We want a plastering machine for interior walls: one that lays mortar, smooths it and comes back down by itself while one man shovels and moves it along. Our contractor customers can't find enough plasterers. Rooms run from 2.5 to 3.3 m high. It should do a strip at least 850 mm wide, 5 to 25 mm thick, and in a 2.5 m room go up and back in 30 seconds. It takes 80 kg of mortar at a fill. Crews already lay a 40 x 100 mm straightedge along the foot of the wall, so set the coat off that. No drilling into floors, walls or ceilings, and one man has to set it up from the floor.

It must get through rough door openings 1 m wide and 2 m high. Keep the lot under 280 kg with everything for the highest room, and no loose piece over 25 kg. Site supply is 380 V three-phase; keep the motors within 900 W rated in total. It gets splashed with mortar all day and hosed off at night. If the power drops it must stay where it is, and not start again by itself.

Figure on 200 a year. It has to leave the works for about 2,600 euros, or the contractors will stay with trowels. We're an ordinary machinery shop: welding, turning, milling, sheet work, saws and a paint booth. Foundries, moulders, gear cutters, platers, forges, extruders and rubber people are all within a day's drive, and so are the usual stockists for motors, hydraulics and switchgear.

**Design reasoning**

**What pushes on what**

The coat is laid by a blade that wedges mortar against the wall. I allow 700 N on it, at 45 degrees down and away from the wall, so 495 N each way. I estimate 118 kg for the moving carriage with its head, and 80 kg of mortar comes on top. The lift therefore needs 198 x 9.81 + 495 = 2.4 kN. The same blade tries to push the whole machine off the wall, and drilling is not allowed.

**Standing firm without a hole**

A heavy base with free-standing masts would need ballast, and the 280 kg limit rules that out. So I wedge two masts between floor and ceiling. Screw jacks at the top would put the man on a ladder at every strip. Instead each mast stands on a hydraulic ram at its foot, and one foot pump feeds both. A 22 mm rod at 80 bar gives 380 mm² x 8 MPa = 3.04 kN, or 6.08 kN for the pair. The carriage, mortar, blade load and some 80 kg of masts and top frame take 3.22 kN of that, which leaves 2.86 kN on the ceiling. With friction of 0.4 that holds 1,140 N against the blade's 495 N. A 19.05 mm rod would hold 535 N, enough on paper but thin, and a slip drops the machine on the man. But if the blade grabs near the ceiling, the drive's 3.8 kN can put 2.6 kN on it each way with the tray empty, and the grip is then down to 0.6 kN. The overload relay trips only at about 1.5 times that drive force, which leaves no grip at all. A load limit that stops the lift before that has to be worked out. The grip still goes on the test list. A turned 25 mm washer stops each rod at its gland; a stock one of 23 mm would overlap the gland by less than half a millimetre.

The pump's 14 mm plunger moves 29 mm a stroke and raises the masts 5.9 mm. At the end of the stroke the plunger's 1.23 kN asks about 335 N of the foot on the outer rung. The pedal has no return spring; the toe lifts it.

The masts are 50.8 x 101.6 x 3 mm tube, deep side toward the wall. In a 3.3 m room, half the blade's push at mid-height bows one by 247 x 3300³ / (48 x 200,000 x 1.18 million) = 0.8 mm. A 50.8 mm square tube of the same wall has less than a fifth of that stiffness and would bow over 4 mm, which shows in a plastered wall.

**Climbing masts that change length**

A rope hoist is cheap, but its rope must suit the tallest room and it runs in grit. A lead screw cannot be joined on site. A rack can, if every section is a whole number of teeth long. I use module 3, with 38 teeth on the stub over each ram, 183 on the main mast, and extensions of 61, 38, 23 and 9. Their combinations leave no step wider than 14 teeth, or 132 mm, and the jack's 165 mm covers it. Extensions go in between stub and main mast, so the top switch cam stays near the ceiling.

Sections plug together on round spigots. A cone-point screw meets a seat 0.5 mm lower and draws the faced tube ends together. An off-centre dowel lets a section seat on its own side only. A main mast with racks comes to about 18 kg.

Two 19-tooth pinions on one 25 mm shaft keep the carriage level. A 0.75 kW, 1400 rpm motor through a 30:1 worm gives 139 mm/s. At 70% efficiency it pushes 750 x 0.7 / 0.139 = 3.8 kN. A 0.55 kW motor would give 2.8 kN, too close to 2.4 with mortar that grabs. The torque is 107 N m, and the reducer is rated for 160. If the pinions share the load, tooth stress is 1,885 / (28.6 x 3 x 0.31) = 71 MPa, easy for C45. Holding the load takes 2.4 kN x 28.5 mm / 30 = 2.3 N m at the motor, and its spring brake gives 7.5.

The racks are screwed on, so they can be set to pitch across each joint, and only friction keeps them there. The shortest has two M6 screws. At 11 N m each clamps about 9.2 kN, so the pair holds 2.2 kN at 0.12 friction, against 1.9 kN per rack at the drive's rating. That calls for class 10.9 screws and a dry joint. A jam trips the relay only at 1.5 times the rated current, or about 2.8 kN per rack, and then they slip. The 9- and 23-tooth racks must get a third screw, for 3.3 kN; it is not drawn yet. After a jam the short racks must be checked with a gauge.

The gearmotor rides on the shaft with a rubber-bushed torque arm, so no bearing seats need lining up after welding. The flange bearings align themselves.

The mortar and blade hang well out toward the wall. I estimate 0.76 kN m about the racks; over guide rollers 154 mm apart that is about 2.5 kN a roller. Each runs on two 6001 bearings of about 2.4 kN static rating. Eccentric pins set these rollers to their tubes.

**Turning the blade at the ceiling**

Going up, the blade leans back 8 degrees and its lower edge lays the coat. Coming down it leans 4 degrees the other way, and its upper edge smooths. An electric actuator with position sensing would do this, but the price does not stand it. The ceiling does it instead: two raised rods meet it, are pushed off their ball detents, and turn a shaft whose cranks push the blade over through links. A damped 250 N gas spring finishes the stroke, and the cranks stop about 2 degrees past centre, so the wall cannot push the blade back. The man raises the rods for the next strip.

The blade is 980 x 160 mm in 3 mm stainless, stiffened by a tube that carries three 30 W vibrators. Rubber-metal bushes at its pivots let the blade shake without the carriage. Mortar slides to it from a hinged tray that tips up for washing. Pumping mortar up would add a machine to buy and clean.

**Setting the coat**

Two M12 screws on the base bear on the straightedge and put the blade 2 to 30 mm off the wall. Two levelling feet and two plumb screws lift the base off its casters and set the masts upright.

**Where the money goes**

At 200 a year no mould or press tool pays, so nearly everything is sawn tube, laser-cut and folded sheet, or turned bar. Stainless goes where mortar lies or rollers would wear paint off: masts, skins, blade and tray. Frames and base are painted S235. The racks are zinc-plated C45. Acetal serves for wear strips and trip rollers.

**Wires, hoses and washing**

One orange cord hangs from the carriage. The switchgear sits in a folded box behind a gasketed door, and every cable to the rest of the machine leaves through a gland. Each vibrator lead is clipped to the cross member, with a slack loop to the blade. The pump hoses stay on the base. A line contactor holds itself in; when the mains fail it drops, the brake closes, and nothing moves until a button is pressed. Three sealed switches read bottom, top and overtravel.

**Putting it together**

The base is welded and painted first, then takes rams, pump and feet; the stubs drop over their guide posts. The carriage is built up with its gearmotor and lowered over the stubs. Then the cross shaft slides through, and the 63 mm pinions go in through plugged 65 mm holes in the outer cheeks, so they can be changed without stripping the carriage. Head, deck, side panels and tray follow, and the masts last.

**Check against the brief**

- Rooms 2.5 to 3.3 m: met. The frame is 2.28 m high bare and reaches 3.68 m with everything in.
- Lays, smooths and comes down by itself: the return is met, as the top switch starts a timer that calls the down contactor; the coat has to be tried on a wall.
- Strip 850 mm: met, 980.
- Coat 5 to 25 mm off the straightedge: met, 2 to 30.
- Up and back in 30 s: met. About 1.75 m each way takes 25 s, plus a second's pause.
- 80 kg of mortar: met for lift force; the tray holds that much only heaped, which is to be tested. It has no end walls; if mortar spills there, it must get them. A thick coat in a high room needs topping up on the way.
- 380 V, 900 W: met, 840 W of motors.
- Door 1 x 2 m: met when wheeled through sideways with the masts off; 0.92 m deep at the pedal's longest reach, 0.58 m high.
- 280 kg in all: 230 to 250 kg estimated, to be weighed. Loose pieces under 25 kg: met, about 18, or 20 with an end bar on.
- No drilling: met in layout; the ceiling grip needs the load limit against a grabbing blade, and is then to be tested.
- Set up from the floor by one man: missed. He wedges it from the floor, but the top frame plugs on at 2.3 m or more, and for that he needs a step. Each mast must get its own end bar, pinned on at floor level, and the beam between them goes; what then keeps their spacing, and how one man gets a 20 kg mast onto a joint 1.45 m up in a 3.3 m room, has to be worked out.
- Moved along by one man: missed under tall masts, where mortar left in the tray can tip it; the casters' place has to be worked out.
- Power loss: met by brake and contactor.
- Splash and hosing: to be tested.
- 2,600 euros: not costed; parts and labour must be priced for 200 a year before release. The single lift motor, mechanical reversal, painted frame and lack of tooling serve it.

Some weak spots stay open. The blade starts 250 to 400 mm above the floor, because the parked carriage rises with the jack. It ends about 210 mm under the ceiling, and it begins to turn some 550 mm below the ceiling; those bands are left to the trowel. The buyer has yet to be asked whether that will do; if not, the blade must reach further at both ends. The wheelbase is short, so the machine is wheeled with the carriage down and the tray empty, and loaded only once it is wedged. Mortar left under tall masts can still tip it: the casters must stand further out, under the head and beside the pedal, where they add nothing to the depth at a door. How far is to be worked out for 3.3 m and a full tray.

**Tall masts that can fall**

Casters set further out, separate end bars and the lift's load limit are not in the model below yet. All three hold up its release.

design.py (build123d, millimetres) builds the pieces and their assembly, and ends with product, the parts list, where each made piece names the folder of its shop programs. Part 1 of 5:

FILE: design.py
"""Rack-climbing wall plastering machine. X runs along the wall, Y toward it; the masts stand on y = 0."""
from math import acos, atan2, cos, degrees, dist, hypot, pi, radians, sin, tan

from build123d import *


# Sheet and plate
T_SKIN, T_TRAY, T_WALL, T_ARM, T_PLATE, T_SEAT, T_BLOCK = 1.52, 1.9, 3.04, 4.76, 6.35, 9.53, 12.7
TUBE_WALL, TUBE_R, RUBBER_T = 3, 4, 3
PRESS, SEAT_6001 = 0.08, 27.985  # interference of turned pieces in reamed holes; N7 bearing seat
PLUG_GRIP, PIN_SPRING = 0.08, 0.06  # ribbed plugs and slotted pins are some 0.5 larger when free
CLEAR = {4: 4.5, 6: 6.6, 8: 9, 10: 10.5, 12: 13, 16: 17}
RIVNUT_D, RIVNUT_HEAD, RIVNUT_L, RIVNUT_THREAD = 9, 10, 12, 7.5  # flush M6 rivet nuts give 3 mm walls a full thread
SIDES = (-1, 1)

# Base
WHEEL_D, WHEEL_W, CASTER_H, CASTER_TRAIL, CASTER_PLATE = 125, 32, 150, 38, 4
CASTER_X, CASTER_YS = 433, (-215, 232)
CASTERS = [(s * CASTER_X, y) for s in SIDES for y in CASTER_YS]
CASTER_BOLTS = [(a * 39, b * 30) for a in SIDES for b in SIDES]
PAD_L, PAD_W, SKIRT_H = 108, 94, 25
BASE_X, BASE_REAR, RAIL_W, RAIL_H, FRONT_RAIL_Y = 490, 278, 38.1, 31.75, -226
RAIL_Z = CASTER_H + T_SEAT
RAIL_TOP = RAIL_Z + RAIL_H
RAIL_START = FRONT_RAIL_Y + RAIL_W / 2
INNER_RAIL_X = 346  # the lower guide rollers park between the side rails
RAIL_XS = [s * x for s in SIDES for x in (BASE_X - RAIL_H / 2, INNER_RAIL_X)]
SEAT_X, SEAT_Y = INNER_RAIL_X - RAIL_H / 2, 112
CHANNEL_W, CHANNEL_H, CHANNEL_FLOOR = 90, 68, 75
FOOT_Y, FOOT_D, FOOT_LIFT, FOOT_TRAVEL, FOOT_NUT, FOOT_PAD, FOOT_HEX = -35, 110, 42, 57, 20, 10, 9
CROSS_RAIL_Y, CROSS_RAIL_Z = 50, 110  # dropped under the motor
FEELER_ARM_X, FEELER_X, FEELER_Y, FEELER_Z, FEELER_L, COAT_RANGE = 290, 245, 363, 70, 110, 28  # coat of 2 to 30
FEELER_HEAD = FEELER_Y - COAT_RANGE - 6  # the tips bear on a 40 x 100 straightedge that stands along the foot of the wall
PLUMB_Y, PLUMB_D, PLUMB_L, PLUMB_NUT = 345, 16, 140, 24  # with the feet, two screws lift the base off its casters and plumb the masts
PLUMB_X = FEELER_ARM_X + (RAIL_W + RAIL_H) / 2

# Pedal and pump
ROCKER_D, HUB, HUB_L, HUB_BORE = 19.05, 31.75, 25.4, 19.08
PEDAL_Y, PEDAL_Z, PEDAL_XS, PEDAL_L, PEDAL_DROP, PEDAL_SWING = -240, 124, (-181, 53), 206, 32, 45
LEG_D, RUNG_D, RUNGS, SLEEVE_D, SLEEVE_WALL, SLEEVE_L, LUG_BORE = 19.05, 15.875, (92, 178), 25.4, 4.7, 130, 19.5
PEDAL_MID, PEDAL_W = sum(PEDAL_XS) / 2, PEDAL_XS[1] - PEDAL_XS[0]
PUMP_X, PUMP_Y, PUMP_W, CRANK_DROP, PLUNGER_D = 276, -205, 66, 35, 14
PUMP_BOLTS = [(y, z) for y in (-180, -135) for z in (140, 175)]
PUMP_STROKE = 2 * CRANK_DROP * tan(radians(PEDAL_SWING / 2))
PLUNGER = (PUMP_X, PEDAL_Y + PUMP_STROKE / 2, PEDAL_Z - CRANK_DROP)
LUG_GAP = (HUB_L + T_SEAT) / 2 + 0.5
PEDAL_LUGS = (PEDAL_XS[0] - LUG_GAP, PEDAL_XS[1] + LUG_GAP)
PEDAL_SHAFT = (-208, 284)
CRANK_HUB_X = PUMP_X - (T_PLATE + HUB_L) / 2

# Masts: each section is a whole number of teeth long
MAST_X, MAST_W, MAST_D = 415, 50.8, 101.6
MODULE, RACK_W, RACK_H, RACK_FLOOR, RACK_RECESS, BACKLASH = 3, 28.575, 15.875, 5.1, 11, 0.3
RACK_IN = 10  # each rack lies along its mast's inner edge, and leaves a track for the front rollers
RACK_X = MAST_X - RACK_IN
RACK_END = 0.4  # racks stop short of the joints, and are set to pitch with a gauge rack
PITCH = pi * MODULE
STUB_TEETH, MAIN_RACKS, EXTENSIONS = 38, 3, (61, 38, 23, 9)
RACK_SCREWS = {61: (6.5, 22.5, 38.5, 54.5), 38: (6.5, 18.5, 31.5), 23: (6.5, 16.5), 9: (2.5, 6.5)}  # in teeth
JOINT_Z = RAIL_Z + STUB_TEETH * PITCH
MAIN_L = MAIN_RACKS * EXTENSIONS[0] * PITCH
MAST_TOP = JOINT_Z + MAIN_L
SPIGOT_D, SPIGOT_BORE, SPIGOT_IN, SPIGOT_OUT, MAST_PLAY = 37.8, 22.225, 38, 32, 0.3
SPIGOT_L = SPIGOT_IN + SPIGOT_OUT
PLATE_DEPTHS = (2, SPIGOT_IN - T_PLATE)  # two plates in a section's top carry the spigot
DOWEL_X, DOWEL_Y, DOWEL_D = 12, -28, 8  # lines the racks up; off centre, so a section seats on its own side only
SOCKET_W, SOCKET_YS, SOCKET_H, SOCKET_BORE, SOCKET_DOWEL = 44.45, (-37, 47), 25.4, 37.9, 8.2  # in a section's foot
# A cone-point screw in the socket meets a seat that lies lower in the spigot, and draws the tubes' faced ends together
DRAW_D, DRAW_L, DRAW_CONE, DRAW_SEAT, DRAW_PILOT, DRAW_OFFSET = 16, 35, 6, 17, 6, 0.5
DRAW_Y, DRAW_Z = SPIGOT_D / 2 + DRAW_L - DRAW_CONE, PLATE_DEPTHS[0] + SOCKET_H / 2
SPARE_X, SPARE_STEP, SPARE_Y = 650, 76, 35
BEAM_W, BEAM_H, BAR_FRONT, BAR_REAR, SHOE_L, SHOE_W = 63.5, 38.1, -255, 56, 165, 76.2

# Jack
JACK, POST_L, RAM_D, BARREL_D, BARREL_L, BARREL_BORE, BARREL_PILOT = 165, 310, 22, 33, 205, 26.5, 22  # the extensions' widest step is 132
POST_W, POST_D = 41.275, 76.2
STRIP_W, STRIP_L, STRIP_X, STRIP_Z, STRIP_LEAD, STRIP_SCREWS, STRIP_SINK = 23, 285, 10, 20, 30, (30, 145, 260), 10.2
STRIP_T = (MAST_D - POST_D) / 2 - TUBE_WALL - 0.1  # acetal strips on the post are faced to suit each stub's bore
RAM_LEAD, RAM_LEAD_D = 2.5, 20.15  # the rod's foot opens the O-rings at 20 degrees
BARREL_NECK, BARREL_FLOOR, GLAND_PITCH, PORT_SEAL, RAM_WASHER, RAM_WASHER_D = 8.5, 14, 1.5, 1.5, 4, 25
GLAND_THREAD, GLAND_IN, GLAND_HEAD, RING_ZS, RING_GROOVE = 28, 14, 24, (7, 14), (26.2, 3.4)
GLAND_NECK, GLAND_SEAT, GLAND_SEAL = 25, 29, 4  # an O-ring 25 x 2.5 is squeezed 20% between the gland's neck and the barrel's mouth
PORT_D, PORT_PITCH, PORT_DRILL, PORT_L = 13.157, 1.337, 11.8, 14  # G1/4
GLAND_Z, ELBOW_Z = RAIL_Z + BARREL_L, RAIL_Z - BARREL_NECK - PORT_SEAL
HOSE_D, HOSE_TIES = 11, (-260, -60, 140)
HOSE_Y = CROSS_RAIL_Y - (RAIL_W + HOSE_D) / 2
RAM_Z = GLAND_Z - GLAND_IN - JACK
RAM_L = JOINT_Z - SPIGOT_IN - T_PLATE - RAM_Z

# Carriage skin
BODY_X, BODY_FRONT, BODY_REAR, DECK_Z, DECK_X, DECK_FRONT, DECK_LIP = 500, -245, 270, 380, 466, -240, 12
PANEL_Y, REAR_WALL_Y, WALL_FLANGE, BUFFER_H = -225, 258, 56, 9
FRAME_Z = RAIL_TOP + BUFFER_H + T_WALL
WALL_Y, WALL_LOW, WALL_TOP = PANEL_Y + T_SKIN, FRAME_Z - T_WALL, DECK_Z - T_SKIN
SKIN_LOW = WALL_LOW - T_SKIN
FRAME_FRONT, FRAME_REAR = WALL_Y + T_WALL, REAR_WALL_Y - T_WALL
NOTCH_W, NOTCH_TOP = 74, 310
FRONT_SCREWS = [(-236, 213), (-15, 213)]
SILL_SCREWS = [(x, -211) for x in (-430, 200, 430)]
DECK_FRONT_SCREWS = [(s * 423, -194) for s in SIDES]
DECK_REAR_SCREWS = [(s * x, 244) for s in SIDES for x in (122, 355, MAST_X)]
CLEATS, CLEAT_D, CLEAT_H, CLEAT_THREAD = [(s * 292, -182) for s in SIDES], 34, 48, 22
SIDE_SCREW, SIDE_TOP_X, SIDE_TOP_YS, SIDE_TOP_END = (231, 243), 480, (-150, -34), 30
BUFFER_YS = (-208, 236)
DOOR_X, DOOR_Z, DOOR_W, DOOR_H, DOOR_D, DOOR_LAP = 25, 288, 324, 138, 11.5, 11
DOOR_Y = PANEL_Y - DOOR_D - 0.5
BUTTON_XS, BUTTON_Z, LEGEND_T = [-93 + 39 * k for k in range(5)], 252, 1
DOOR_EARTH = (-95, 320)
LATCH_X, LATCH_Z, LATCH_CUT = 141, 290, (22, 80)
LATCH_REACH = WALL_Y - DOOR_Y
HINGE_X, HINGE_Y, HINGE_ZS, DOOR_SWING = DOOR_X - DOOR_W / 2 - 6, PANEL_Y - 6, (250, 326), 150
INLET = (207, 252)
PLUG = (-252, -90)

# Carriage frame and drive
LIFT = 1700
CHEEK_GAP, GUARD_GAP = 32, 3
CHEEK_OUT, CHEEK_IN = MAST_X + CHEEK_GAP + T_PLATE, MAST_X - CHEEK_GAP - T_PLATE
LUG_W, LUG_IN, LUG_OUT = 24, 14, SIDE_TOP_X - CHEEK_OUT
DECK_MID_SCREWS = [(s * (CHEEK_IN - LUG_IN), 0) for s in SIDES]
DECK_SCREWS = DECK_FRONT_SCREWS + DECK_MID_SCREWS + DECK_REAR_SCREWS
PINION_TEETH, PINION_W, SHAFT_D, KEY_W, KEY_H, KEY_DEPTH, KEYWAY_TOP = 19, 30, 25, 8, 7, 4, 15.8  # DIN 6885 key
PINION_BORE, KEYWAY_W, KEY_SEAT_W = SHAFT_D + 0.02, KEY_W + 0.08, KEY_W - 0.04  # H7 bore; keyways D10 in the hub, P9 in the shaft
JOURNAL_D = SHAFT_D - 0.01  # h7: it slides through the reducer and both bearings
PINION_R = MODULE * PINION_TEETH / 2
SHAFT_Y, SHAFT_Z = -MAST_D / 2 - RACK_H + MODULE - PINION_R, 286
PHASE = degrees((RAIL_Z - SHAFT_Z) % PITCH / PINION_R)
UNIT_BOLTS, UNIT_EAR, UNIT_RING, UNIT_SCREW_Z = [(s * 38, 0) for s in SIDES], 11, (3.5, 30.5), 25  # self-aligning flange bearing SBLF205
SHAFT_END, SHAFT_WAY, PINION_WAY = RACK_X + PINION_W / 2 + 0.2, 40, 65  # the pinions come off through the outer cheeks
INNER_SPACER_L = RACK_X - PINION_W / 2 - CHEEK_IN + UNIT_RING[0]
DRIVE_X, WORM_DROP, REDUCER_FACE, REDUCER_PILOT, REDUCER_PCD, RATIO, WORM_EFFICIENCY = -215, 63, 51.5, 80, 95, 30, 0.7
TORQUE_ARM_L, TORQUE_ARM_T, TORQUE_ARM_ANGLE, TORQUE_BUSH_L = 150, 6, 22.5, 14  # the gearmotor rides on the shaft
DRIVE_PLATE_X = DRIVE_X - REDUCER_FACE - TORQUE_BUSH_L
MOTOR_WATTS, MOTOR_RPM, MOTOR_D, MOTOR_L, MOTOR_BOX = 750, 1400, 156, 280, 80
MOTOR_OFFSET, MOTOR_FLANGE, MOTOR_PCD, MOTOR_SPIGOT, MOTOR_SHAFT = 95, 120, 100, 80, 19  # IEC 80 B14 flange
MOTOR_ROOM, MOTOR_NOTCH_Z, PAN_Z, PAN_SLOPE, PAN_START, HOOD_D, HOOD_LAP = 96, 310, 131, 40, PANEL_Y + 24, 50, 6
MOTOR = (DRIVE_X, SHAFT_Y + MOTOR_OFFSET, SHAFT_Z - WORM_DROP)
KEYWAYS = [(-SHAFT_END - 8, -RACK_X + 16), (DRIVE_X - 36, DRIVE_X + 136), (RACK_X - 16, SHAFT_END + 8)]
KEY_SCREW_X, KEY_SCREW_L = DRIVE_X + 67, 6  # its head shuts the keyway behind the reducer's key, on which the carriage hangs
COVER_SCREWS = [(x, y) for x in (-350, -60, 190, 350) for y in (-190, 234)]
ROLLER_D, FRONT_ROLLER_L, REAR_ROLLER_L, WAIST_D, WAIST_L, ROLLER_BORE, ROLLER_ZS, PIN_D, SHIM = 56, 18, 60, 34, 26, 24, (192, 346), 12, 2
TRACK_X, EAR_R = 14.5, 19  # the front rollers' track, from the mast's middle; the cheeks' ears round the lower pins
ROLLER_SLEEVE_L, ROLLER_SPACER_L, ROLLER_SLEEVE_BORE = CHEEK_GAP + TRACK_X - FRONT_ROLLER_L / 2, REAR_ROLLER_L - 16, 12.1
ROLLER_COLLAR_L = REAR_ROLLER_L / 2 - TRACK_X - FRONT_ROLLER_L / 2
ROLLER_Y, ROLLER_PLAY, THROW = (MAST_D + ROLLER_D) / 2 + 0.03, 0.2, 0.8
# The head's weight loads the upper front and lower rear rollers. Every roller is set to its tube by an eccentric, drawn in mid range.
ROLLER_PINS = [(-ROLLER_Y - ROLLER_PLAY, ROLLER_ZS[0]), (-ROLLER_Y, ROLLER_ZS[1]), (ROLLER_Y, ROLLER_ZS[0]), (ROLLER_Y + ROLLER_PLAY, ROLLER_ZS[1])]
ROLLERS = [(s * (MAST_X + (TRACK_X if y < 0 else 0)), y, z) for s in SIDES for y, z in ROLLER_PINS]
# A pin's nut clamps the inner rings to the inner cheek; its journal floats in the outer one.
PIN_JOURNAL, PIN_HOLE, PIN_TIP, PIN_TIP_HOLE, PIN_COLLAR, PIN_KEY, PIN_SOCKET = 19.05, 19.08, 10, 10.03, 16, 6, 5
PIN_OUT, PIN_SHOULDER, PIN_BODY, PIN_L, PIN_THREAD = 2, CHEEK_OUT - MAST_X - REAR_ROLLER_L / 2, T_PLATE + 2 * CHEEK_GAP - 0.7, 88, 13
SIDE_ROLLER_D, SIDE_ROLLER_W, SIDE_ROLLER_ZS, SIDE_BLOCK, SIDE_BLOCK_L, ECCENTRIC_HEX = 44, 12, (232, 346), 25.4, 20, 10
SIDE_ROLLER_X = MAST_X + (MAST_W + SIDE_ROLLER_D + ROLLER_PLAY) / 2
SIDE_ROLLERS = [(s, z) for s in SIDES for z in SIDE_ROLLER_ZS]
SWITCH_Y, SWITCH_W, SWITCH_REACH, SWITCH_PAD, SWITCH_HOLES = 88, 16, 31, 15.875, [(8, -12.5), (8, 12.5)]
SWITCH_X = MAST_X + CHEEK_GAP - SWITCH_PAD - SWITCH_W / 2
CAM_L, CAM_FLAT, CAM_H = 76, 40, 9.5  # behind the masts
SWITCH_PRESS = MAST_D / 2 + CAM_H - SWITCH_Y + SWITCH_REACH
# The carriage stops within 12 of a switch opening: they open 18 above the bottom, and 35 and 14 below the top.
SWITCHES = [(-SWITCH_X, -7), (SWITCH_W - SWITCH_X, LIFT - 10), (SWITCH_X, LIFT + 11)]  # bottom, top, overtravel: x, lift at its cam
STOP_W, STOP_L, STOP_H = 41.275, 12.7, 19.05  # chocks for the upper rear rollers, behind the masts
STOP_Z = LIFT + ROLLER_ZS[1] + ROLLER_D / 2 * sin(acos((ROLLER_Y + ROLLER_PLAY - MAST_D / 2 - STOP_L) / (ROLLER_D / 2)))
BOX_XS, BOX_ZS, BOX_BACK = (-140, 230), (220, 371), -111
DIN_X, DIN_Y, DIN_Z, DIN_L, DIN_GAP = 31, BOX_BACK - T_SKIN, 302, 310, 0.2
DIN_SCREWS = [(DIN_X + s * 110, DIN_Z) for s in SIDES]
DIN_WS = {"left stop": 6, "timer": 17.5, "cycle": 6.2, "supply": 22.5, "vibration": 6.2, "relay": 45, "down": 36, "up": 36, "line": 36, "phase": 17.5, "breaker": 72, "right stop": 6}
DIN_XS = {name: DIN_X - DIN_L / 2 + sum(list(DIN_WS.values())[:k]) + (k + 2) * DIN_GAP + w / 2 for k, (name, w) in enumerate(DIN_WS.items())}
TERMINAL_Y, TERMINAL_Z, TERMINAL_D, TERMINAL_H, TERMINAL_FEET = -170, BOX_ZS[0] + T_SKIN, 22, 17, [(s * 30, 0) for s in SIDES]
TERMINALS = {"mains": (140, 10, 7.5), "control": (-78, 16, 5)}  # x, ways, pitch
BOX_GLAND_Z, MOTOR_GLAND_X, EARTH = 240, -30, (45, 240)
BOX_GLANDS = {"bottom": -115, "top": -90, "overtravel": -65, "brake": 5, "bond": 80, "vibrator 1": 105, "vibrator 2": 130, "vibrator 3": 155}
REAR_GLAND_Z, REAR_GLANDS = 340, {"vibrator 1": -90, "bond": -30, "vibrator 2": 0, "vibrator 3": 185}
GROMMET_D, PLATE_GROMMET = 20, (186, 358)  # keeps the switch cables off the motor and the trip shaft

# Head
PIVOT, REVERSE = (425, 290), 4  # leaning back 8, the lower edge lays the coat; reversed, the upper edge presses 1.5 into it
BLADE_X, BLADE_Y, BLADE_LOW, BLADE_TOP, BLADE_LIPS = 490, 45, -50, 110, (25, 107)
BLADE_NOTCH = -38  # the upper lip is cut back beside the brackets, under the apron
STIFFENER_X, STIFFENER_D, STIFFENER_H, STIFFENER_Z = 458, 25.4, 76.2, 48
STIFFENER_Y = BLADE_Y - T_WALL - STIFFENER_D
VIBRATOR_XS, VIBRATOR_BOLTS = (-285, 95, 295), [(a * 72, b * 18) for a in SIDES for b in SIDES]
WING_W, WING_SCREWS = 80, [(24, -25), (24, 85)]
HEAD_BOLTS, HEAD_BOSS_D, HEAD_BOSS_L = [(122, 255), (215, 290)], 31.75, 15
BRACKET_X = CHEEK_OUT + HEAD_BOSS_L
MEMBER = (324, 400)
CLIP_XS, CLIP_PITCH, CLIP_Z, CLIP_LOOP = (-272, 77, 263), 24, 395, (-16, 4.6)  # a pair of P-clips holds each vibrator's lead
PIVOT_D, PIVOT_SEAT, PIVOT_FLANGE, ISOLATOR_D, ISOLATOR_L, PIVOT_BOSS_D = 12, 16, 3.5, 32, 16, 38.1  # rubber bushes let the blade shake
ISOLATOR_X = BRACKET_X + T_PLATE + 0.25 + PIVOT_FLANGE
SPRING_X, SPRING_Z, EYE_H, EYE_R, SPRING_D, SPRING_WIRE = 420, 72, 12, 6.3, 18, 2.5
SPRING_COILS, SPRING_FREE = 34, 116

# Trip rods
TRIP, TRIP_SWING, TRIP_RISE, CRANK_R, CRANK_ANGLE = (122, 345), 60, 58, 37, 9
STOP_PIN_D, STOP_PIN_R, STOP_PIN_ANGLE, TRIP_SEAT = 19.05, 45, 225, 25
TRIP_FLOAT = 1.5  # end play of the shaft across the welded frame
LINK_WASHER, T_TRIP = 1.6, 7.94
ARM_X = BLADE_X - LINK_WASHER
# Two sprung balls keep the rods raised with 27 N m, over three times what the mortar's drag puts on them
DETENT_R, DETENT_ANGLE, DETENT_SEAT, DETENT_GAP, DETENT_D, DETENT_L, DETENT_BOSS_L, BALL_D, BALL_STROKE = 80, 210, 12, 2.5, 24, 34, 20, 15, 5.5
LOBE_L, RAMP_YS, RAMP_W, RAMP_DEPTH = DETENT_R + 14, (-30, -10), 26, 3.2  # leads the ball onto the arm at 9 degrees
# Once the ceiling has pushed the rods off the detents, a damped gas spring eases them home and keeps the cranks past centre
CLOSER_SEAT, ANCHOR_R, ANCHOR_ANGLE, ANCHOR_OUT, ANCHOR_BALL, ANCHOR_THREAD = (-40, 335), 45, 270, 11, 10, 8
CLOSER_D, CLOSER_ROD_D, CLOSER_END, CLOSER_CASE_L, CLOSER_ROD_L, CLOSER_STROKE, CLOSER_FREE = 15, 6, 18, 100, 90, 50, 170
CLOSER_X = CHEEK_IN - ANCHOR_OUT
TRIP_HUB_XS = [*[s * (ARM_X - HUB_L / 2) for s in SIDES], CLOSER_X - ANCHOR_OUT - T_TRIP - HUB_L / 2]
TRIP_TUBE_D, TRIP_TUBE, TRIP_ROD_D, TRIP_ROD_L, TRIP_DRAW = 19.05, (-230, 72), 12.7, 300, 200
TRIP_X, TRIP_Z = ARM_X - TRIP_TUBE_D / 2, TRIP[1] + TRIP_RISE
FORK_Y, FORK_GAP, FORK_REACH, TRIP_ROLLER_D, TRIP_ROLLER_W, CLAMP_IN = -257, 32, 28, 44, 30, 16
FORK_W, CLAMP_Y = FORK_GAP + 2 * T_WALL, TRIP_TUBE[0] + CLAMP_IN
TRIP_SET = 60  # at work the rods are drawn out this far, which takes the right roller past the ceiling shoe
HANDLE, HANDLE_L, TRIP_ROLLER_BORE, CLAMP_L = (-64, 72), 48, 10.3, 8
LINK_EYE, ROD_END_W, ROD_END_L = (-36, 88), 12, 36
LINK_X = ARM_X - ROD_END_W / 2

# Tray
TRAY_HINGE, TRAY_X, TRAY_ANGLE, TRAY_OFF, TRAY_EDGE, TRAY_L, TRAY_LIP, TRAY_HEM = (358, 408), 486, 33, 20, 12, 250, 48, 16
TRAY_TIP = 66  # past its balance, so it stays up for washing
TAIL_R, TAIL_W = 18, 8
TRAY_BAR_AT, TRAY_BAR_T, TRAY_BAR_H = 34, 5, 19.05  # stiffens the lower edge
APRON_X, APRON_YS, APRON_SCREWS, APRON_SLEEVE = BLADE_X - 2, (-72, 45.7), [(x, -55) for x in (-440, -220, 0, 220, 440)], 2.5  # down the slope from the hinge
RIB_X = BRACKET_X - 1
CROSS_ROD_D, CROSS_ROD_AT, PROP_XS, PROP_L, COLLAR_D, COLLAR_L = 9.525, (130, -4.5), (-388, -55, 388), 90, 25.4, 22
COLLAR_BORE, LEG_X, LEG_L, LEG_RIVETS = 9.7, 420, 195, (-22, 22)

PX, NX, PY, NY, PZ, NZ = (1, 0, 0), (-1, 0, 0), (0, 1, 0), (0, -1, 0), (0, 0, 1), (0, 0, -1)
CUT = Mode.SUBTRACT


# ---------------------------------------------------------------- layout

def polar(r, angle, about=(0, 0)):
    return about[0] + r * cos(radians(angle)), about[1] + r * sin(radians(angle))


def bolt_circle(d, about=(0, 0)):
    return [polar(d / 2, 45 + 90 * k, about) for k in range(4)]


def on_head(y, z):
    """A point of the head in the machine's side view, with the blade reversed."""
    return polar(hypot(y, z), degrees(atan2(z, y)) - REVERSE, PIVOT)


def on_tray(along, above):
    """A point up the tray's slope and square to it, from the hinge."""
    return polar(above, 90 - TRAY_ANGLE, polar(along, 180 - TRAY_ANGLE))


def lift_at_ceiling(trip):
    """The lift at which the ceiling has pushed the trip rods down to that angle."""
    reach = TRIP[0] - FORK_Y + FORK_REACH + TRIP_SET
    return MAST_TOP + BEAM_H - TRIP_ROLLER_D / 2 - TRIP[1] - reach * sin(radians(trip)) - TRIP_RISE * cos(radians(trip))


CRANK_PIN, LINK_PIN = polar(CRANK_R, CRANK_ANGLE, TRIP), on_head(*LINK_EYE)
LINK_L = dist(CRANK_PIN, LINK_PIN)
LINK_ANGLE = degrees(atan2(LINK_PIN[1] - CRANK_PIN[1], LINK_PIN[0] - CRANK_PIN[0]))
LINK_ROD_L = 190
DETENT = polar(DETENT_R, DETENT_ANGLE, TRIP)
LIP_Y, LIP_Z = on_tray(TRAY_L, TRAY_OFF)
LEG_Y = LIP_Y - TRAY_LIP / 2
SPRING_TO = on_head(STIFFENER_Y - EYE_H, SPRING_Z)
SPRING_FROM = (REAR_WALL_Y + EYE_H, SPRING_TO[1])
SPRING_SEAT = EYE_R / 2 - SPRING_WIRE / 2 - 0.3  # the hooks hang in the eyes
SPRING_L = SPRING_TO[0] - SPRING_FROM[0] - 2 * SPRING_SEAT
ANCHOR = polar(ANCHOR_R, ANCHOR_ANGLE, TRIP)
CLOSER_SLOPE = degrees(atan2(ANCHOR[1] - CLOSER_SEAT[1], ANCHOR[0] - CLOSER_SEAT[0]))
CLOSER_TRAVEL = dist(CLOSER_SEAT, ANCHOR) - dist(CLOSER_SEAT, polar(ANCHOR_R, ANCHOR_ANGLE - TRIP_SWING, TRIP))
TORQUE_PIN = polar(TORQUE_ARM_L, TORQUE_ARM_ANGLE, (SHAFT_Y, SHAFT_Z))
PIN_SEATS = [(y, z + THROW) for y, z in ROLLER_PINS]
TROUGH = [(DRIVE_X - MOTOR_ROOM, SKIN_LOW), (DRIVE_X - MOTOR_ROOM + PAN_SLOPE, PAN_Z), (DRIVE_X + MOTOR_ROOM - PAN_SLOPE, PAN_Z), (DRIVE_X + MOTOR_ROOM, SKIN_LOW)]

# Rivet nuts, each as its place and the way its face looks
FRONT_NUTS = ([((x, WALL_Y, z), NY) for x, z in FRONT_SCREWS] + [((x, y, WALL_TOP), PZ) for x, y in DECK_FRONT_SCREWS]
              + [((x, y, WALL_LOW), NZ) for x, y in SILL_SCREWS + COVER_SCREWS[::2] + [(s * SIDE_TOP_X, BUFFER_YS[0]) for s in SIDES]])
REAR_NUTS = ([((s * SPRING_X, REAR_WALL_Y, SPRING_FROM[1]), PY) for s in SIDES] + [((x, y, WALL_TOP), PZ) for x, y in DECK_REAR_SCREWS]
             + [((x, y, WALL_LOW), NZ) for x, y in COVER_SCREWS[1::2]])
BLADE_NUTS = ([((-STIFFENER_D / 2, z, STIFFENER_X + x + dx), NX) for x in VIBRATOR_XS for dx, z in VIBRATOR_BOLTS]
              + [((-STIFFENER_D / 2, SPRING_Z - STIFFENER_Z, STIFFENER_X + s * SPRING_X), NX) for s in SIDES])
MEMBER_NUTS = [((-RAIL_W / 2, CLIP_Z - MEMBER[1], BRACKET_X + x + s * CLIP_PITCH / 2), NX) for x in CLIP_XS for s in SIDES]


# ---------------------------------------------------------------- sketches and features

def side(x=0):
    """Side view: (y, z), extruded toward +X."""
    return Plane.YZ.offset(x)


def front(y=0):
    """Front view: (x, z), extruded toward -Y."""
    return Plane.XZ.offset(-y)


def plan(z=0):
    return Plane.XY.offset(z)


def tray_face(above):
    """Parallel to the tray's slope: (x, down the slope from the hinge)."""
    return Plane((0, *on_tray(0, above)), x_dir=PX, z_dir=(0, *on_tray(0, 1)))


def outline(plane, points):
    """A closed sketch; a third number rounds that corner."""
    with BuildSketch(plane) as sketch:
        Polygon(*[p[:2] for p in points], align=None)
        for x, y, r in (p for p in points if len(p) == 3 and p[2]):
            fillet(sketch.vertices().sort_by_distance((x, y, 0))[0], r)
    return sketch.sketch


def rect(u0, u1, v0, v1, r=0):
    return [(u0, v0, r), (u1, v0, r), (u1, v1, r), (u0, v1, r)]


def centred(w, h, r=0, at=(0, 0)):
    return rect(at[0] - w / 2, at[0] + w / 2, at[1] - h / 2, at[1] + h / 2, r)


def folded(line, t, r=None):
    """Section of a bent sheet that lies to the left of the line, with inside radius r."""
    r = r or t
    ways = [atan2(b[1] - a[1], b[0] - a[0]) for a, b in zip(line, line[1:])]
    near, far = [], []
    for point, a, b in zip(line, ways[:1] + ways, ways + ways[-1:]):
        turn = (b - a + pi) % (2 * pi) - pi
        radii = (0, 0) if abs(turn) < 1e-6 else (r + t, r) if turn > 0 else (r, r + t)
        near.append((*point, radii[0]))
        far.append((*polar(t / cos(turn / 2), degrees(a + turn / 2) + 90, point), radii[1]))
    return near + far[::-1]


def prism(plane, points, depth, mode=Mode.ADD):
    extrude(outline(plane, points), amount=depth, dir=plane.z_dir, mode=mode)


def bosses(plane, points, d, depth, mode=Mode.ADD):
    with BuildSketch(plane) as sketch:
        with Locations(*points):
            Circle(d / 2)
    extrude(sketch.sketch, amount=depth, dir=plane.z_dir, mode=mode)


def holes(plane, points, d, depth):
    bosses(plane, points, d, depth, CUT)


def boss(plane, d, depth):
    bosses(plane, [(0, 0)], d, depth)


def hole(plane, d, depth):
    bosses(plane, [(0, 0)], d, depth, CUT)


def slot(plane, a, b, width, depth, mode=CUT):
    with BuildSketch(plane) as sketch:
        with Locations(((a[0] + b[0]) / 2, (a[1] + b[1]) / 2)):
            SlotCenterToCenter(dist(a, b), width, rotation=degrees(atan2(b[1] - a[1], b[0] - a[0])))
    extrude(sketch.sketch, amount=depth, dir=plane.z_dir, mode=mode)


def turned(profile):
    """Revolves (diameter, z) points about Z."""
    revolve(outline(Plane.XZ, [(p[0] / 2, *p[1:]) for p in profile]), Axis.Z)


def nut_seats(nuts):
    with Locations(*[Plane(point, z_dir=way) for point, way in nuts]):
        CounterSinkHole(RIVNUT_D / 2, RIVNUT_HEAD / 2, depth=4, counter_sink_angle=90)


def hexagon(af):
    return [polar(af / 2 / cos(pi / 6), 60 * k) for k in range(6)]


def box_tube(w, h, length):
    prism(plan(), centred(w, h, TUBE_R), length)
    prism(plan(), centred(w - 2 * TUBE_WALL, h - 2 * TUBE_WALL, TUBE_R - TUBE_WALL), length, CUT)


# ---------------------------------------------------------------- base

def make_front_rail():
    with BuildPart() as p:
        box_tube(RAIL_W, RAIL_H, 2 * BASE_X)
    return p.part


def make_side_rail():
    with BuildPart() as p:
        box_tube(RAIL_H, RAIL_H, BASE_REAR - RAIL_START)
    return p.part


def make_cross_rail():
    with BuildPart() as p:
        box_tube(RAIL_W, RAIL_H, 2 * MAST_X - CHANNEL_W)
    return p.part


def make_feeler_arm():
    with BuildPart() as p:
        box_tube(RAIL_W, RAIL_H, FEELER_Y - CROSS_RAIL_Y - RAIL_W / 2)
    return p.part


def make_feeler_plate():
    face, x, z = plan(-T_BLOCK / 2), FEELER_ARM_X - FEELER_X, CROSS_RAIL_Z - FEELER_Z
    with BuildPart() as p:
        prism(face, [(-18, -18, 8), (18, -18, 8), (x + 24, z - 20, 6), (x + 24, z + 19, 6), (x - 24, z + 19, 6), (-18, 18, 8)], T_BLOCK)
        hole(face, 12, T_BLOCK)
    return p.part


def make_plumb_nut():
    with BuildPart() as p:
        Box(RAIL_H, RAIL_H, PLUMB_NUT)
        hole(plan(-PLUMB_NUT / 2), PLUMB_D, PLUMB_NUT)
    return p.part


def make_caster_pad():
    with BuildPart() as p:
        prism(plan(), centred(PAD_L, PAD_W, 5), T_SEAT)
        holes(plan(), CASTER_BOLTS, 8, T_SEAT)
    return p.part


def make_pad_skirt():
    x, y = PAD_L / 2, PAD_W / 2
    with BuildPart() as p:
        prism(plan(), folded([(-x, y), (x, y), (x, -y), (-x, -y)], T_WALL), -SKIRT_H)
    return p.part


def make_mast_seat():
    with BuildPart() as p:
        prism(plan(), rect(SEAT_X - MAST_X, BASE_X - MAST_X, -SEAT_Y, SEAT_Y, 5), T_SEAT)
        hole(plan(), BARREL_PILOT, T_SEAT)
    return p.part


def make_foot_channel():
    x = CHANNEL_W / 2
    with BuildPart() as p:
        prism(front(SEAT_Y), folded([(-x, CHANNEL_H), (-x, 0), (x, 0), (x, CHANNEL_H)], T_ARM), 2 * SEAT_Y)
        for s in SIDES:
            prism(side(-x), [(s * CHANNEL_FLOOR, 0), (s * CHANNEL_FLOOR, 26), (s * SEAT_Y, CHANNEL_H - 8), (s * SEAT_Y, 0)], CHANNEL_W, CUT)
        holes(plan(), [(0, FOOT_Y)], 22, T_ARM)
    return p.part


def make_foot_nut():
    with BuildPart() as p:
        prism(plan(), centred(RAIL_W, RAIL_W), FOOT_NUT)
        hole(plan(), 20, FOOT_NUT)
    return p.part


def make_guide_post(s):
    """Tapped for two wear strips; the front one lies beside the stub's rivet nuts."""
    with BuildPart() as p:
        box_tube(POST_W, POST_D, POST_L)
        for face in SIDES:
            holes(front(face * POST_D / 2), [(-face * s * STRIP_X, STRIP_Z + z) for z in STRIP_SCREWS], 4, face * TUBE_WALL)
    return p.part


def make_wear_strip():
    """Its slanted top leads the stub on."""
    with BuildPart() as p:
        prism(side(-STRIP_W / 2), [(0, 0), (STRIP_T, 0), (STRIP_T, STRIP_L - STRIP_T * tan(radians(STRIP_LEAD))), (0, STRIP_L)], STRIP_W)
        with Locations(*[Plane((0, STRIP_T, z), z_dir=PY) for z in STRIP_SCREWS]):
            CounterSinkHole(CLEAR[4] / 2, STRIP_SINK / 2, counter_sink_angle=90)
    return p.part


def make_pump_plate():
    """Wraps the front rail and bears the pedal shaft, so the plunger's thrust closes within one plate."""
    nose, low, top = PEDAL_Y - 20, PEDAL_Z - 20, RAIL_TOP - 3
    with BuildPart() as p:
        prism(side(), [(nose, low, 18), (-170, low, 20), (-120, 126, 5), (-120, top, 5), (RAIL_START, top), (RAIL_START, RAIL_Z), (PEDAL_Y - 2, RAIL_Z), (nose, PEDAL_Z + 14, 10)], T_SEAT)
        holes(side(), PUMP_BOLTS, CLEAR[8], T_SEAT)
        holes(side(), [(PEDAL_Y, PEDAL_Z)], LUG_BORE, T_SEAT)
    return p.part


def make_pedal_lug():
    top = RAIL_Z - PEDAL_Z
    with BuildPart() as p:
        prism(side(-T_SEAT / 2), [(-20, -20, 18), (20, -20, 18), (30, top), (-2, top), (-20, 14, 10)], T_SEAT)
        hole(side(-T_SEAT / 2), LUG_BORE, T_SEAT)
    return p.part


# ---------------------------------------------------------------- pedal and jack

def make_pedal_shaft():
    with BuildPart() as p:
        boss(side(PEDAL_SHAFT[0]), ROCKER_D, PEDAL_SHAFT[1] - PEDAL_SHAFT[0])
        holes(plan(-HUB / 2), [(x, 0) for x in (*PEDAL_XS, CRANK_HUB_X)], 6, HUB)
    return p.part


def make_hub():
    with BuildPart() as p:
        Box(HUB_L, HUB, HUB)
        hole(side(-HUB_L / 2), HUB_BORE, HUB_L)
        hole(plan(-HUB / 2), 6, HUB)
    return p.part


def make_pedal_leg():
    with BuildPart() as p:
        boss(plan(), LEG_D, PEDAL_L - HUB / 2)
    return p.part


def make_pedal_rung():
    half = PEDAL_W / 2 - 6.5
    with BuildPart() as p:
        boss(side(-half), RUNG_D, 2 * half)
        holes(plan(-RUNG_D), [(s * PEDAL_W / 2, 0) for s in SIDES], LEG_D, 2 * RUNG_D)
    return p.part


def make_pedal_sleeve():
    with BuildPart() as p:
        boss(side(-SLEEVE_L / 2), SLEEVE_D, SLEEVE_L)
        hole(side(-SLEEVE_L / 2), SLEEVE_D - 2 * SLEEVE_WALL, SLEEVE_L)
    return p.part


def make_pump_crank():
    with BuildPart() as p:
        prism(side(-T_PLATE / 2), [(-15, -47, 3), (15, -47, 3), (15, -22), (26, -10, 10), (26, 26, 22), (-26, 26, 22), (-26, -10, 10), (-15, -22)], T_PLATE)
        hole(side(-T_PLATE / 2), LUG_BORE, T_PLATE)
        slot(side(-T_PLATE / 2), (0, 1 - CRANK_DROP), (0, -50), 8.3, T_PLATE)
    return p.part


def make_ram_barrel():
    low, seat, thread = -BARREL_NECK, BARREL_L - GLAND_SEAL, BARREL_L - GLAND_IN - 2
    with BuildPart() as p:
        turned([(PORT_D, low), (BARREL_PILOT - 1, low), (BARREL_PILOT + PRESS, low + 0.5), (BARREL_PILOT + PRESS, 0), (BARREL_D, 0), (BARREL_D, BARREL_L),
                (GLAND_SEAT + 1, BARREL_L), (GLAND_SEAT, BARREL_L - 0.8), (GLAND_SEAT, seat), (GLAND_THREAD, seat), (GLAND_THREAD, thread), (BARREL_BORE, thread),
                (BARREL_BORE, BARREL_FLOOR), (PORT_DRILL, BARREL_FLOOR - 2.4), (PORT_DRILL, low + PORT_L), (PORT_D, low + PORT_L)])  # G1/4 port below, M28 x 1.5 above
    return p.part


def make_ram_gland():
    d, w = RING_GROOVE
    with BuildPart() as p:
        turned([(RAM_D + 0.08, -GLAND_IN), (GLAND_THREAD - 2.5, -GLAND_IN), (GLAND_THREAD, 1.25 - GLAND_IN), (GLAND_THREAD, -GLAND_SEAL), (GLAND_NECK, -GLAND_SEAL), (GLAND_NECK, 0),
                (BARREL_D, 0), (BARREL_D, GLAND_HEAD - 1), (BARREL_D - 2, GLAND_HEAD), (RAM_D + 0.08, GLAND_HEAD)])
        for z in RING_ZS:
            hole(plan(z - w / 2), d, w)
        holes(plan(GLAND_HEAD), [(s * 13.5, 0) for s in SIDES], 3, -5)  # for a tubular pin spanner, down the guide post
    return p.part


def make_ram_washer():
    return make_ring(8.4, RAM_WASHER_D, RAM_WASHER)


def make_ram_rod():
    with BuildPart() as p:
        turned([(0, 0), (RAM_LEAD_D, 0), (RAM_D, RAM_LEAD), (RAM_D, RAM_L), (0, RAM_L)])
        hole(plan(), 8, 18)
        hole(plan(RAM_L), 8, -18)
    return p.part


# ---------------------------------------------------------------- masts and top frame

def mast_section(teeth, racks=1):
    """Drilled for the left mast; turned end for end, it serves the right one."""
    box_tube(MAST_W, MAST_D, racks * teeth * PITCH)
    nut_seats([((RACK_IN, -MAST_D / 2, (k * teeth + n) * PITCH), NY) for k in range(racks) for n in RACK_SCREWS[teeth]])


def draw_holes(length):
    """The way to the draw screw, at either end that may be the foot."""
    holes(front(MAST_D / 2), [(0, DRAW_Z), (0, length - DRAW_Z)], CLEAR[DRAW_D], TUBE_WALL)


def make_mast_stub():
    with BuildPart() as p:
        mast_section(STUB_TEETH)
    return p.part


def make_main_mast():
    with BuildPart() as p:
        mast_section(EXTENSIONS[0], MAIN_RACKS)
        draw_holes(MAIN_L)
    return p.part


def make_extension(teeth):
    with BuildPart() as p:
        mast_section(teeth)
        draw_holes(teeth * PITCH)
    return p.part


def make_rack(teeth):
    """Module 3, 20 degrees; both ends lie in a gap."""
    slope = tan(radians(20))
    tip, root, floor = PITCH / 4 - MODULE * slope, PITCH / 4 + 1.25 * MODULE * slope, 2.25 * MODULE - RACK_H
    flanks = [(y, (k + 0.5) * PITCH + z) for k in range(teeth) for y, z in ((floor, -root), (-RACK_H, -tip), (-RACK_H, tip), (floor, root))]
    screws, top = [(0, n * PITCH) for n in RACK_SCREWS[teeth]], teeth * PITCH - RACK_END
    with BuildPart() as p:
        prism(side(-RACK_W / 2), [(0, RACK_END), (floor, RACK_END), *flanks, (floor, top), (0, top)], RACK_W)
        holes(front(), screws, CLEAR[6], RACK_H)
        holes(front(-RACK_FLOOR), screws, RACK_RECESS, RACK_H)
    return p.part


def make_spigot():
    with BuildPart() as p:
        turned([(SPIGOT_BORE, 0), (SPIGOT_D, 0), (SPIGOT_D, SPIGOT_L - 4), (SPIGOT_D - 3, SPIGOT_L), (SPIGOT_BORE, SPIGOT_L)])
        with Locations(Plane((0, SPIGOT_D / 2, SPIGOT_IN + DRAW_Z - DRAW_OFFSET), z_dir=PY)):
            CounterSinkHole(DRAW_PILOT / 2, DRAW_SEAT / 2, depth=SPIGOT_D / 2, counter_sink_angle=90)
    return p.part


def make_mast_socket():
    with BuildPart() as p:
        prism(plan(), rect(-SOCKET_W / 2, SOCKET_W / 2, *SOCKET_YS), SOCKET_H)
        hole(plan(), SOCKET_BORE, SOCKET_H)
        holes(plan(), [(-DOWEL_X, DOWEL_Y)], SOCKET_DOWEL, SOCKET_H)
        holes(front(SOCKET_YS[1]), [(0, SOCKET_H / 2)], DRAW_D, SOCKET_YS[1])
    return p.part


def bulkhead(bore):
    prism(plan(), centred(MAST_W - 2 * TUBE_WALL - MAST_PLAY, MAST_D - 2 * TUBE_WALL - MAST_PLAY, 3), T_PLATE)
    hole(plan(), bore, T_PLATE)


def make_mast_plate():
    with BuildPart() as p:
        bulkhead(SPIGOT_D + MAST_PLAY)
        holes(plan(), [(-DOWEL_X, DOWEL_Y)], DOWEL_D + MAST_PLAY, T_PLATE)
    return p.part


def make_ram_plate():
    with BuildPart() as p:
        bulkhead(CLEAR[8])
    return p.part


def make_rest_bar():
    # Takes the parked carriage up with the jack
    with BuildPart() as p:
        prism(front(38), rect(0, 15.875, -T_BLOCK, 0), 76)
    return p.part


def make_switch_cam():
    with BuildPart() as p:
        prism(side(-T_PLATE / 2), [(0, -CAM_L / 2), (2, -CAM_L / 2), (CAM_H, -CAM_FLAT / 2), (CAM_H, CAM_FLAT / 2), (2, CAM_L / 2), (0, CAM_L / 2)], T_PLATE)
    return p.part


def make_stop_block():
    with BuildPart() as p:
        prism(side(-STOP_W / 2), rect(0, STOP_L, 0, STOP_H), STOP_W)
    return p.part


def make_top_beam():
    with BuildPart() as p:
        box_tube(BEAM_W, BEAM_H, 2 * MAST_X - MAST_W)
    return p.part


def make_end_bar():
    with BuildPart() as p:
        box_tube(MAST_W, BEAM_H, BAR_REAR - BAR_FRONT)
    return p.part


def make_ceiling_shoe():
    with BuildPart() as p:
        box_tube(SHOE_W, BEAM_H, SHOE_L)
    return p.part


# ---------------------------------------------------------------- carriage frame

def frame_top():
    """The upper edge of a plate between the walls, from the rear: under their flanges, and up to the deck between them."""
    low, a, b = WALL_TOP - T_WALL, WALL_Y + WALL_FLANGE + 1, REAR_WALL_Y - WALL_FLANGE - 1
    return [(FRAME_REAR, low, 5), (b, low), (b, WALL_TOP), (a, WALL_TOP), (a, low), (FRAME_FRONT, low, 5)]


def cheek():
    """Two ears reach down between the base's rails, and spread the guide rollers."""
    face, low = side(-T_PLATE / 2), ROLLER_ZS[0] - EAR_R
    ear = [(ROLLER_Y - EAR_R - 12, FRAME_Z, 5), (ROLLER_Y - EAR_R, low, 14), (ROLLER_Y + EAR_R, low, 14), (ROLLER_Y + EAR_R + 24, FRAME_Z, 10)]
    prism(face, [(FRAME_FRONT, FRAME_Z, 5), *[(-y, z, r) for y, z, r in ear[::-1]], *ear, (FRAME_REAR, FRAME_Z, 5), *frame_top()], T_PLATE)
    prism(face, rect(-200, -150, 230, 350, 12), T_PLATE, CUT)
    holes(face, [CRANK_PIN], 16, T_PLATE)  # way in for the crank's screw and its key
    return face


def make_inner_cheek():
    with BuildPart() as p:
        face = cheek()
        prism(face, [(84, 264, 8), (104, 264), (104, 232, 8), (236, 232, 8), (236, 314, 8), (84, 314, 8)], T_PLATE, CUT)  # way to the switches
        holes(face, [(SHAFT_Y, SHAFT_Z)], SHAFT_WAY, T_PLATE)
        holes(face, [(SHAFT_Y + y, SHAFT_Z) for y, _ in UNIT_BOLTS], 8, T_PLATE)
        holes(face, PIN_SEATS, PIN_TIP_HOLE, T_PLATE)
        holes(face, [PLATE_GROMMET], GROMMET_D, T_PLATE)
        holes(face, [TRIP], ROCKER_D + 3, T_PLATE)
        holes(face, [CLOSER_SEAT], 6, T_PLATE)
    return p.part


def make_outer_cheek():
    with BuildPart() as p:
        face = cheek()
        for z in SIDE_ROLLER_ZS:
            prism(face, rect(-10, 7.5, z - 22, z + 22, 2), T_PLATE, CUT)
        holes(face, [(SHAFT_Y, SHAFT_Z)], PINION_WAY, T_PLATE)
        holes(face, PIN_SEATS, PIN_HOLE, T_PLATE)
        holes(face, [DETENT], DETENT_D + 2, T_PLATE)
        holes(face, [TRIP], TRIP_SEAT, T_PLATE)
    return p.part


def make_drive_plate():
    with BuildPart() as p:
        prism(side(), [(FRAME_FRONT, FRAME_Z, 5), (-190, FRAME_Z), (-150, MOTOR_NOTCH_Z, 25), (FRAME_REAR, MOTOR_NOTCH_Z), *frame_top()], -T_PLATE)
        holes(side(), [TORQUE_PIN], CLEAR[10], -T_PLATE)
        holes(side(), [TRIP], ROCKER_D + 3, -T_PLATE)
        holes(side(), [PLATE_GROMMET], GROMMET_D, -T_PLATE)
    return p.part


def front_openings(y, depth, tongue, inlet):
    """The door's opening, the pump's notch and the cord's inlet."""
    prism(front(y), centred(DOOR_W - 2 * DOOR_LAP + tongue, DOOR_H - 2 * DOOR_LAP, 4, (DOOR_X + tongue / 2, DOOR_Z)), -depth, CUT)
    prism(front(y), rect(PUMP_X - NOTCH_W / 2, PUMP_X + NOTCH_W / 2, RAIL_TOP, NOTCH_TOP, 3), -WALL_FLANGE, CUT)
    holes(front(y), [INLET], inlet, -depth)

def make_front_wall():
    x, lip = BODY_X - 3, WALL_Y + WALL_FLANGE
    with BuildPart() as p:
        prism(side(-x), folded([(lip, WALL_TOP), (WALL_Y, WALL_TOP), (WALL_Y, WALL_LOW), (lip, WALL_LOW)], T_WALL), 2 * x)
        front_openings(WALL_Y, T_WALL, 12, 20.5)  # M20 cable gland
        nut_seats(FRONT_NUTS)
    return p.part


def make_rear_wall():
    lip = REAR_WALL_Y - WALL_FLANGE
    with BuildPart() as p:
        prism(side(-CHEEK_OUT), folded([(lip, WALL_LOW), (REAR_WALL_Y, WALL_LOW), (REAR_WALL_Y, WALL_TOP), (lip, WALL_TOP)], T_WALL), 2 * CHEEK_OUT)
        prism(front(REAR_WALL_Y), [(DRIVE_X - MOTOR_ROOM, RAIL_TOP), (DRIVE_X + MOTOR_ROOM, RAIL_TOP), (DRIVE_X + MOTOR_ROOM, MOTOR_NOTCH_Z, 70),
                                   (DRIVE_X - MOTOR_ROOM, MOTOR_NOTCH_Z, 70)], WALL_FLANGE, CUT)
        holes(front(REAR_WALL_Y), [(x, REAR_GLAND_Z) for x in REAR_GLANDS.values()], 12.3, T_WALL)  # M12 cable glands
        nut_seats(REAR_NUTS)
    return p.part


def make_pinion_guard():
    # Keeps fingers and mortar from the left pinion: its floor follows mast and rack
    y, z = SHAFT_Y - PINION_R - 20, SHAFT_Z - PINION_R - 20
    with BuildPart() as p:
        prism(side(-CHEEK_GAP), folded([(y, WALL_TOP - 1), (y, z), (-MAST_D / 2 - GUARD_GAP, z)], T_SKIN), 2 * CHEEK_GAP)
        prism(plan(z), rect(RACK_IN - RACK_W / 2 - GUARD_GAP, 2 * CHEEK_GAP, -MAST_D / 2 - RACK_H - GUARD_GAP, 0, 2), T_SKIN, CUT)
    return p.part


def make_right_pinion_guard():
    left = make_pinion_guard()
    with BuildPart() as p:
        mirror(left, about=Plane.YZ)
    return p.part


def make_frame_lug():
    with BuildPart() as p:
        prism(plan(), rect(-LUG_OUT, LUG_IN, -LUG_W / 2, LUG_W / 2, 1), T_PLATE)
        hole(plan(), 6, T_PLATE)
    return p.part


def make_panel_post():
    with BuildPart() as p:
        boss(plan(), 15.875, CHEEK_OUT - BODY_X + T_SKIN)
        hole(plan(), 6, -12)
    return p.part


def make_stop_pin():
    with BuildPart() as p:
        boss(plan(), STOP_PIN_D, 43)
    return p.part


def make_head_boss():
    return make_ring(12, HEAD_BOSS_D, HEAD_BOSS_L)


def make_detent_boss():
    return make_ring(DETENT_D, 38.1, DETENT_BOSS_L)


def make_side_block():
    back = CHEEK_OUT - SIDE_ROLLER_X
    with BuildPart() as p:
        prism(plan(), rect(back, back + SIDE_BLOCK, -SIDE_BLOCK / 2, SIDE_BLOCK / 2), SIDE_BLOCK_L)
        hole(plan(), 8, SIDE_BLOCK_L)
    return p.part


def make_switch_pad():
    with BuildPart() as p:
        Box(SWITCH_PAD, 19.05, 42)
        holes(side(-SWITCH_PAD / 2), [(0, z) for _, z in SWITCH_HOLES], 5, SWITCH_PAD)
    return p.part


def pan(xs, zs, y, depth):
    """A sheet with its outer face on y and four flanges that reach depth along Y, open at the corners."""
    relief, way = 2 * T_SKIN + 0.5, 1 if depth > 0 else -1
    prism(plan(zs[0] + relief), folded([(xs[0], y + depth), (xs[0], y), (xs[1], y), (xs[1], y + depth)][::way], T_SKIN), zs[1] - zs[0] - 2 * relief)
    prism(side(xs[0] + relief), folded([(y + depth, zs[1]), (y, zs[1]), (y, zs[0]), (y + depth, zs[0])][::way], T_SKIN), xs[1] - xs[0] - 2 * relief)


def make_electrical_box():
    with BuildPart() as p:
        pan(BOX_XS, BOX_ZS, BOX_BACK, FRAME_FRONT - BOX_BACK)
        holes(front(BOX_BACK), [(x, BOX_GLAND_Z) for x in BOX_GLANDS.values()], 12.3, T_SKIN)  # M12 cable glands
        holes(front(BOX_BACK), [(MOTOR_GLAND_X, BOX_GLAND_Z)], 20.5, T_SKIN)  # M20 cable gland
        holes(plan(BOX_ZS[0]), [(x + dx, TERMINAL_Y) for x, _, _ in TERMINALS.values() for dx, _ in TERMINAL_FEET], 4, T_SKIN)
        holes(front(BOX_BACK), DIN_SCREWS, 5.4, T_SKIN)  # M4 clinch nuts
        holes(front(BOX_BACK), [EARTH], 6, T_SKIN)
    return p.part


def make_motor_hood():
    # Keeps mortar and wash water from the fan, which draws its air from below
    (a, b), back, top = (DRIVE_X + s * (MOTOR_ROOM + HOOD_LAP) for s in SIDES), REAR_WALL_Y + HOOD_D, MOTOR_NOTCH_Z + HOOD_LAP
    relief = 2 * T_SKIN + 0.5
    with BuildPart() as p:
        prism(plan(PAN_Z), folded([(b, REAR_WALL_Y), (b, back), (a, back), (a, REAR_WALL_Y)], T_SKIN), top - relief - PAN_Z)
        prism(side(a + relief), folded([(back, PAN_Z), (back, top), (REAR_WALL_Y, top)], T_SKIN), b - a - 2 * relief)
    return p.part


# ---------------------------------------------------------------- guides and drive

def guide_roller(length, waist=()):
    """A tread with a 6001 seat in each end."""
    end = length / 2
    half = [*waist, (ROLLER_D, end - 1), (ROLLER_D - 2, end), (29, end), (SEAT_6001, end - 0.5), (SEAT_6001, end - 8), (ROLLER_BORE, end - 8)]
    turned(half + [(d, -z) for d, z in half[::-1]])


def make_front_roller():
    """Runs on the track beside the rack."""
    with BuildPart() as p:
        guide_roller(FRONT_ROLLER_L)
    return p.part


def make_rear_roller():
    """Runs on the mast's back; the waist clears the switch cams."""
    with BuildPart() as p:
        guide_roller(REAR_ROLLER_L, [(WAIST_D, WAIST_L / 2), (ROLLER_D, WAIST_L / 2)])
    return p.part


def make_roller_sleeve(length):
    return make_ring(ROLLER_SLEEVE_BORE, 17, length)


def make_side_roller():
    d, end = SIDE_ROLLER_D, SIDE_ROLLER_W / 2
    with BuildPart() as p:
        turned([(24, -end), (d, -end), (d, end - 0.5), (d - 1, end), (29, end), (SEAT_6001, end - 0.5), (SEAT_6001, end - 8), (24, end - 8)])  # 6001 seat
    return p.part
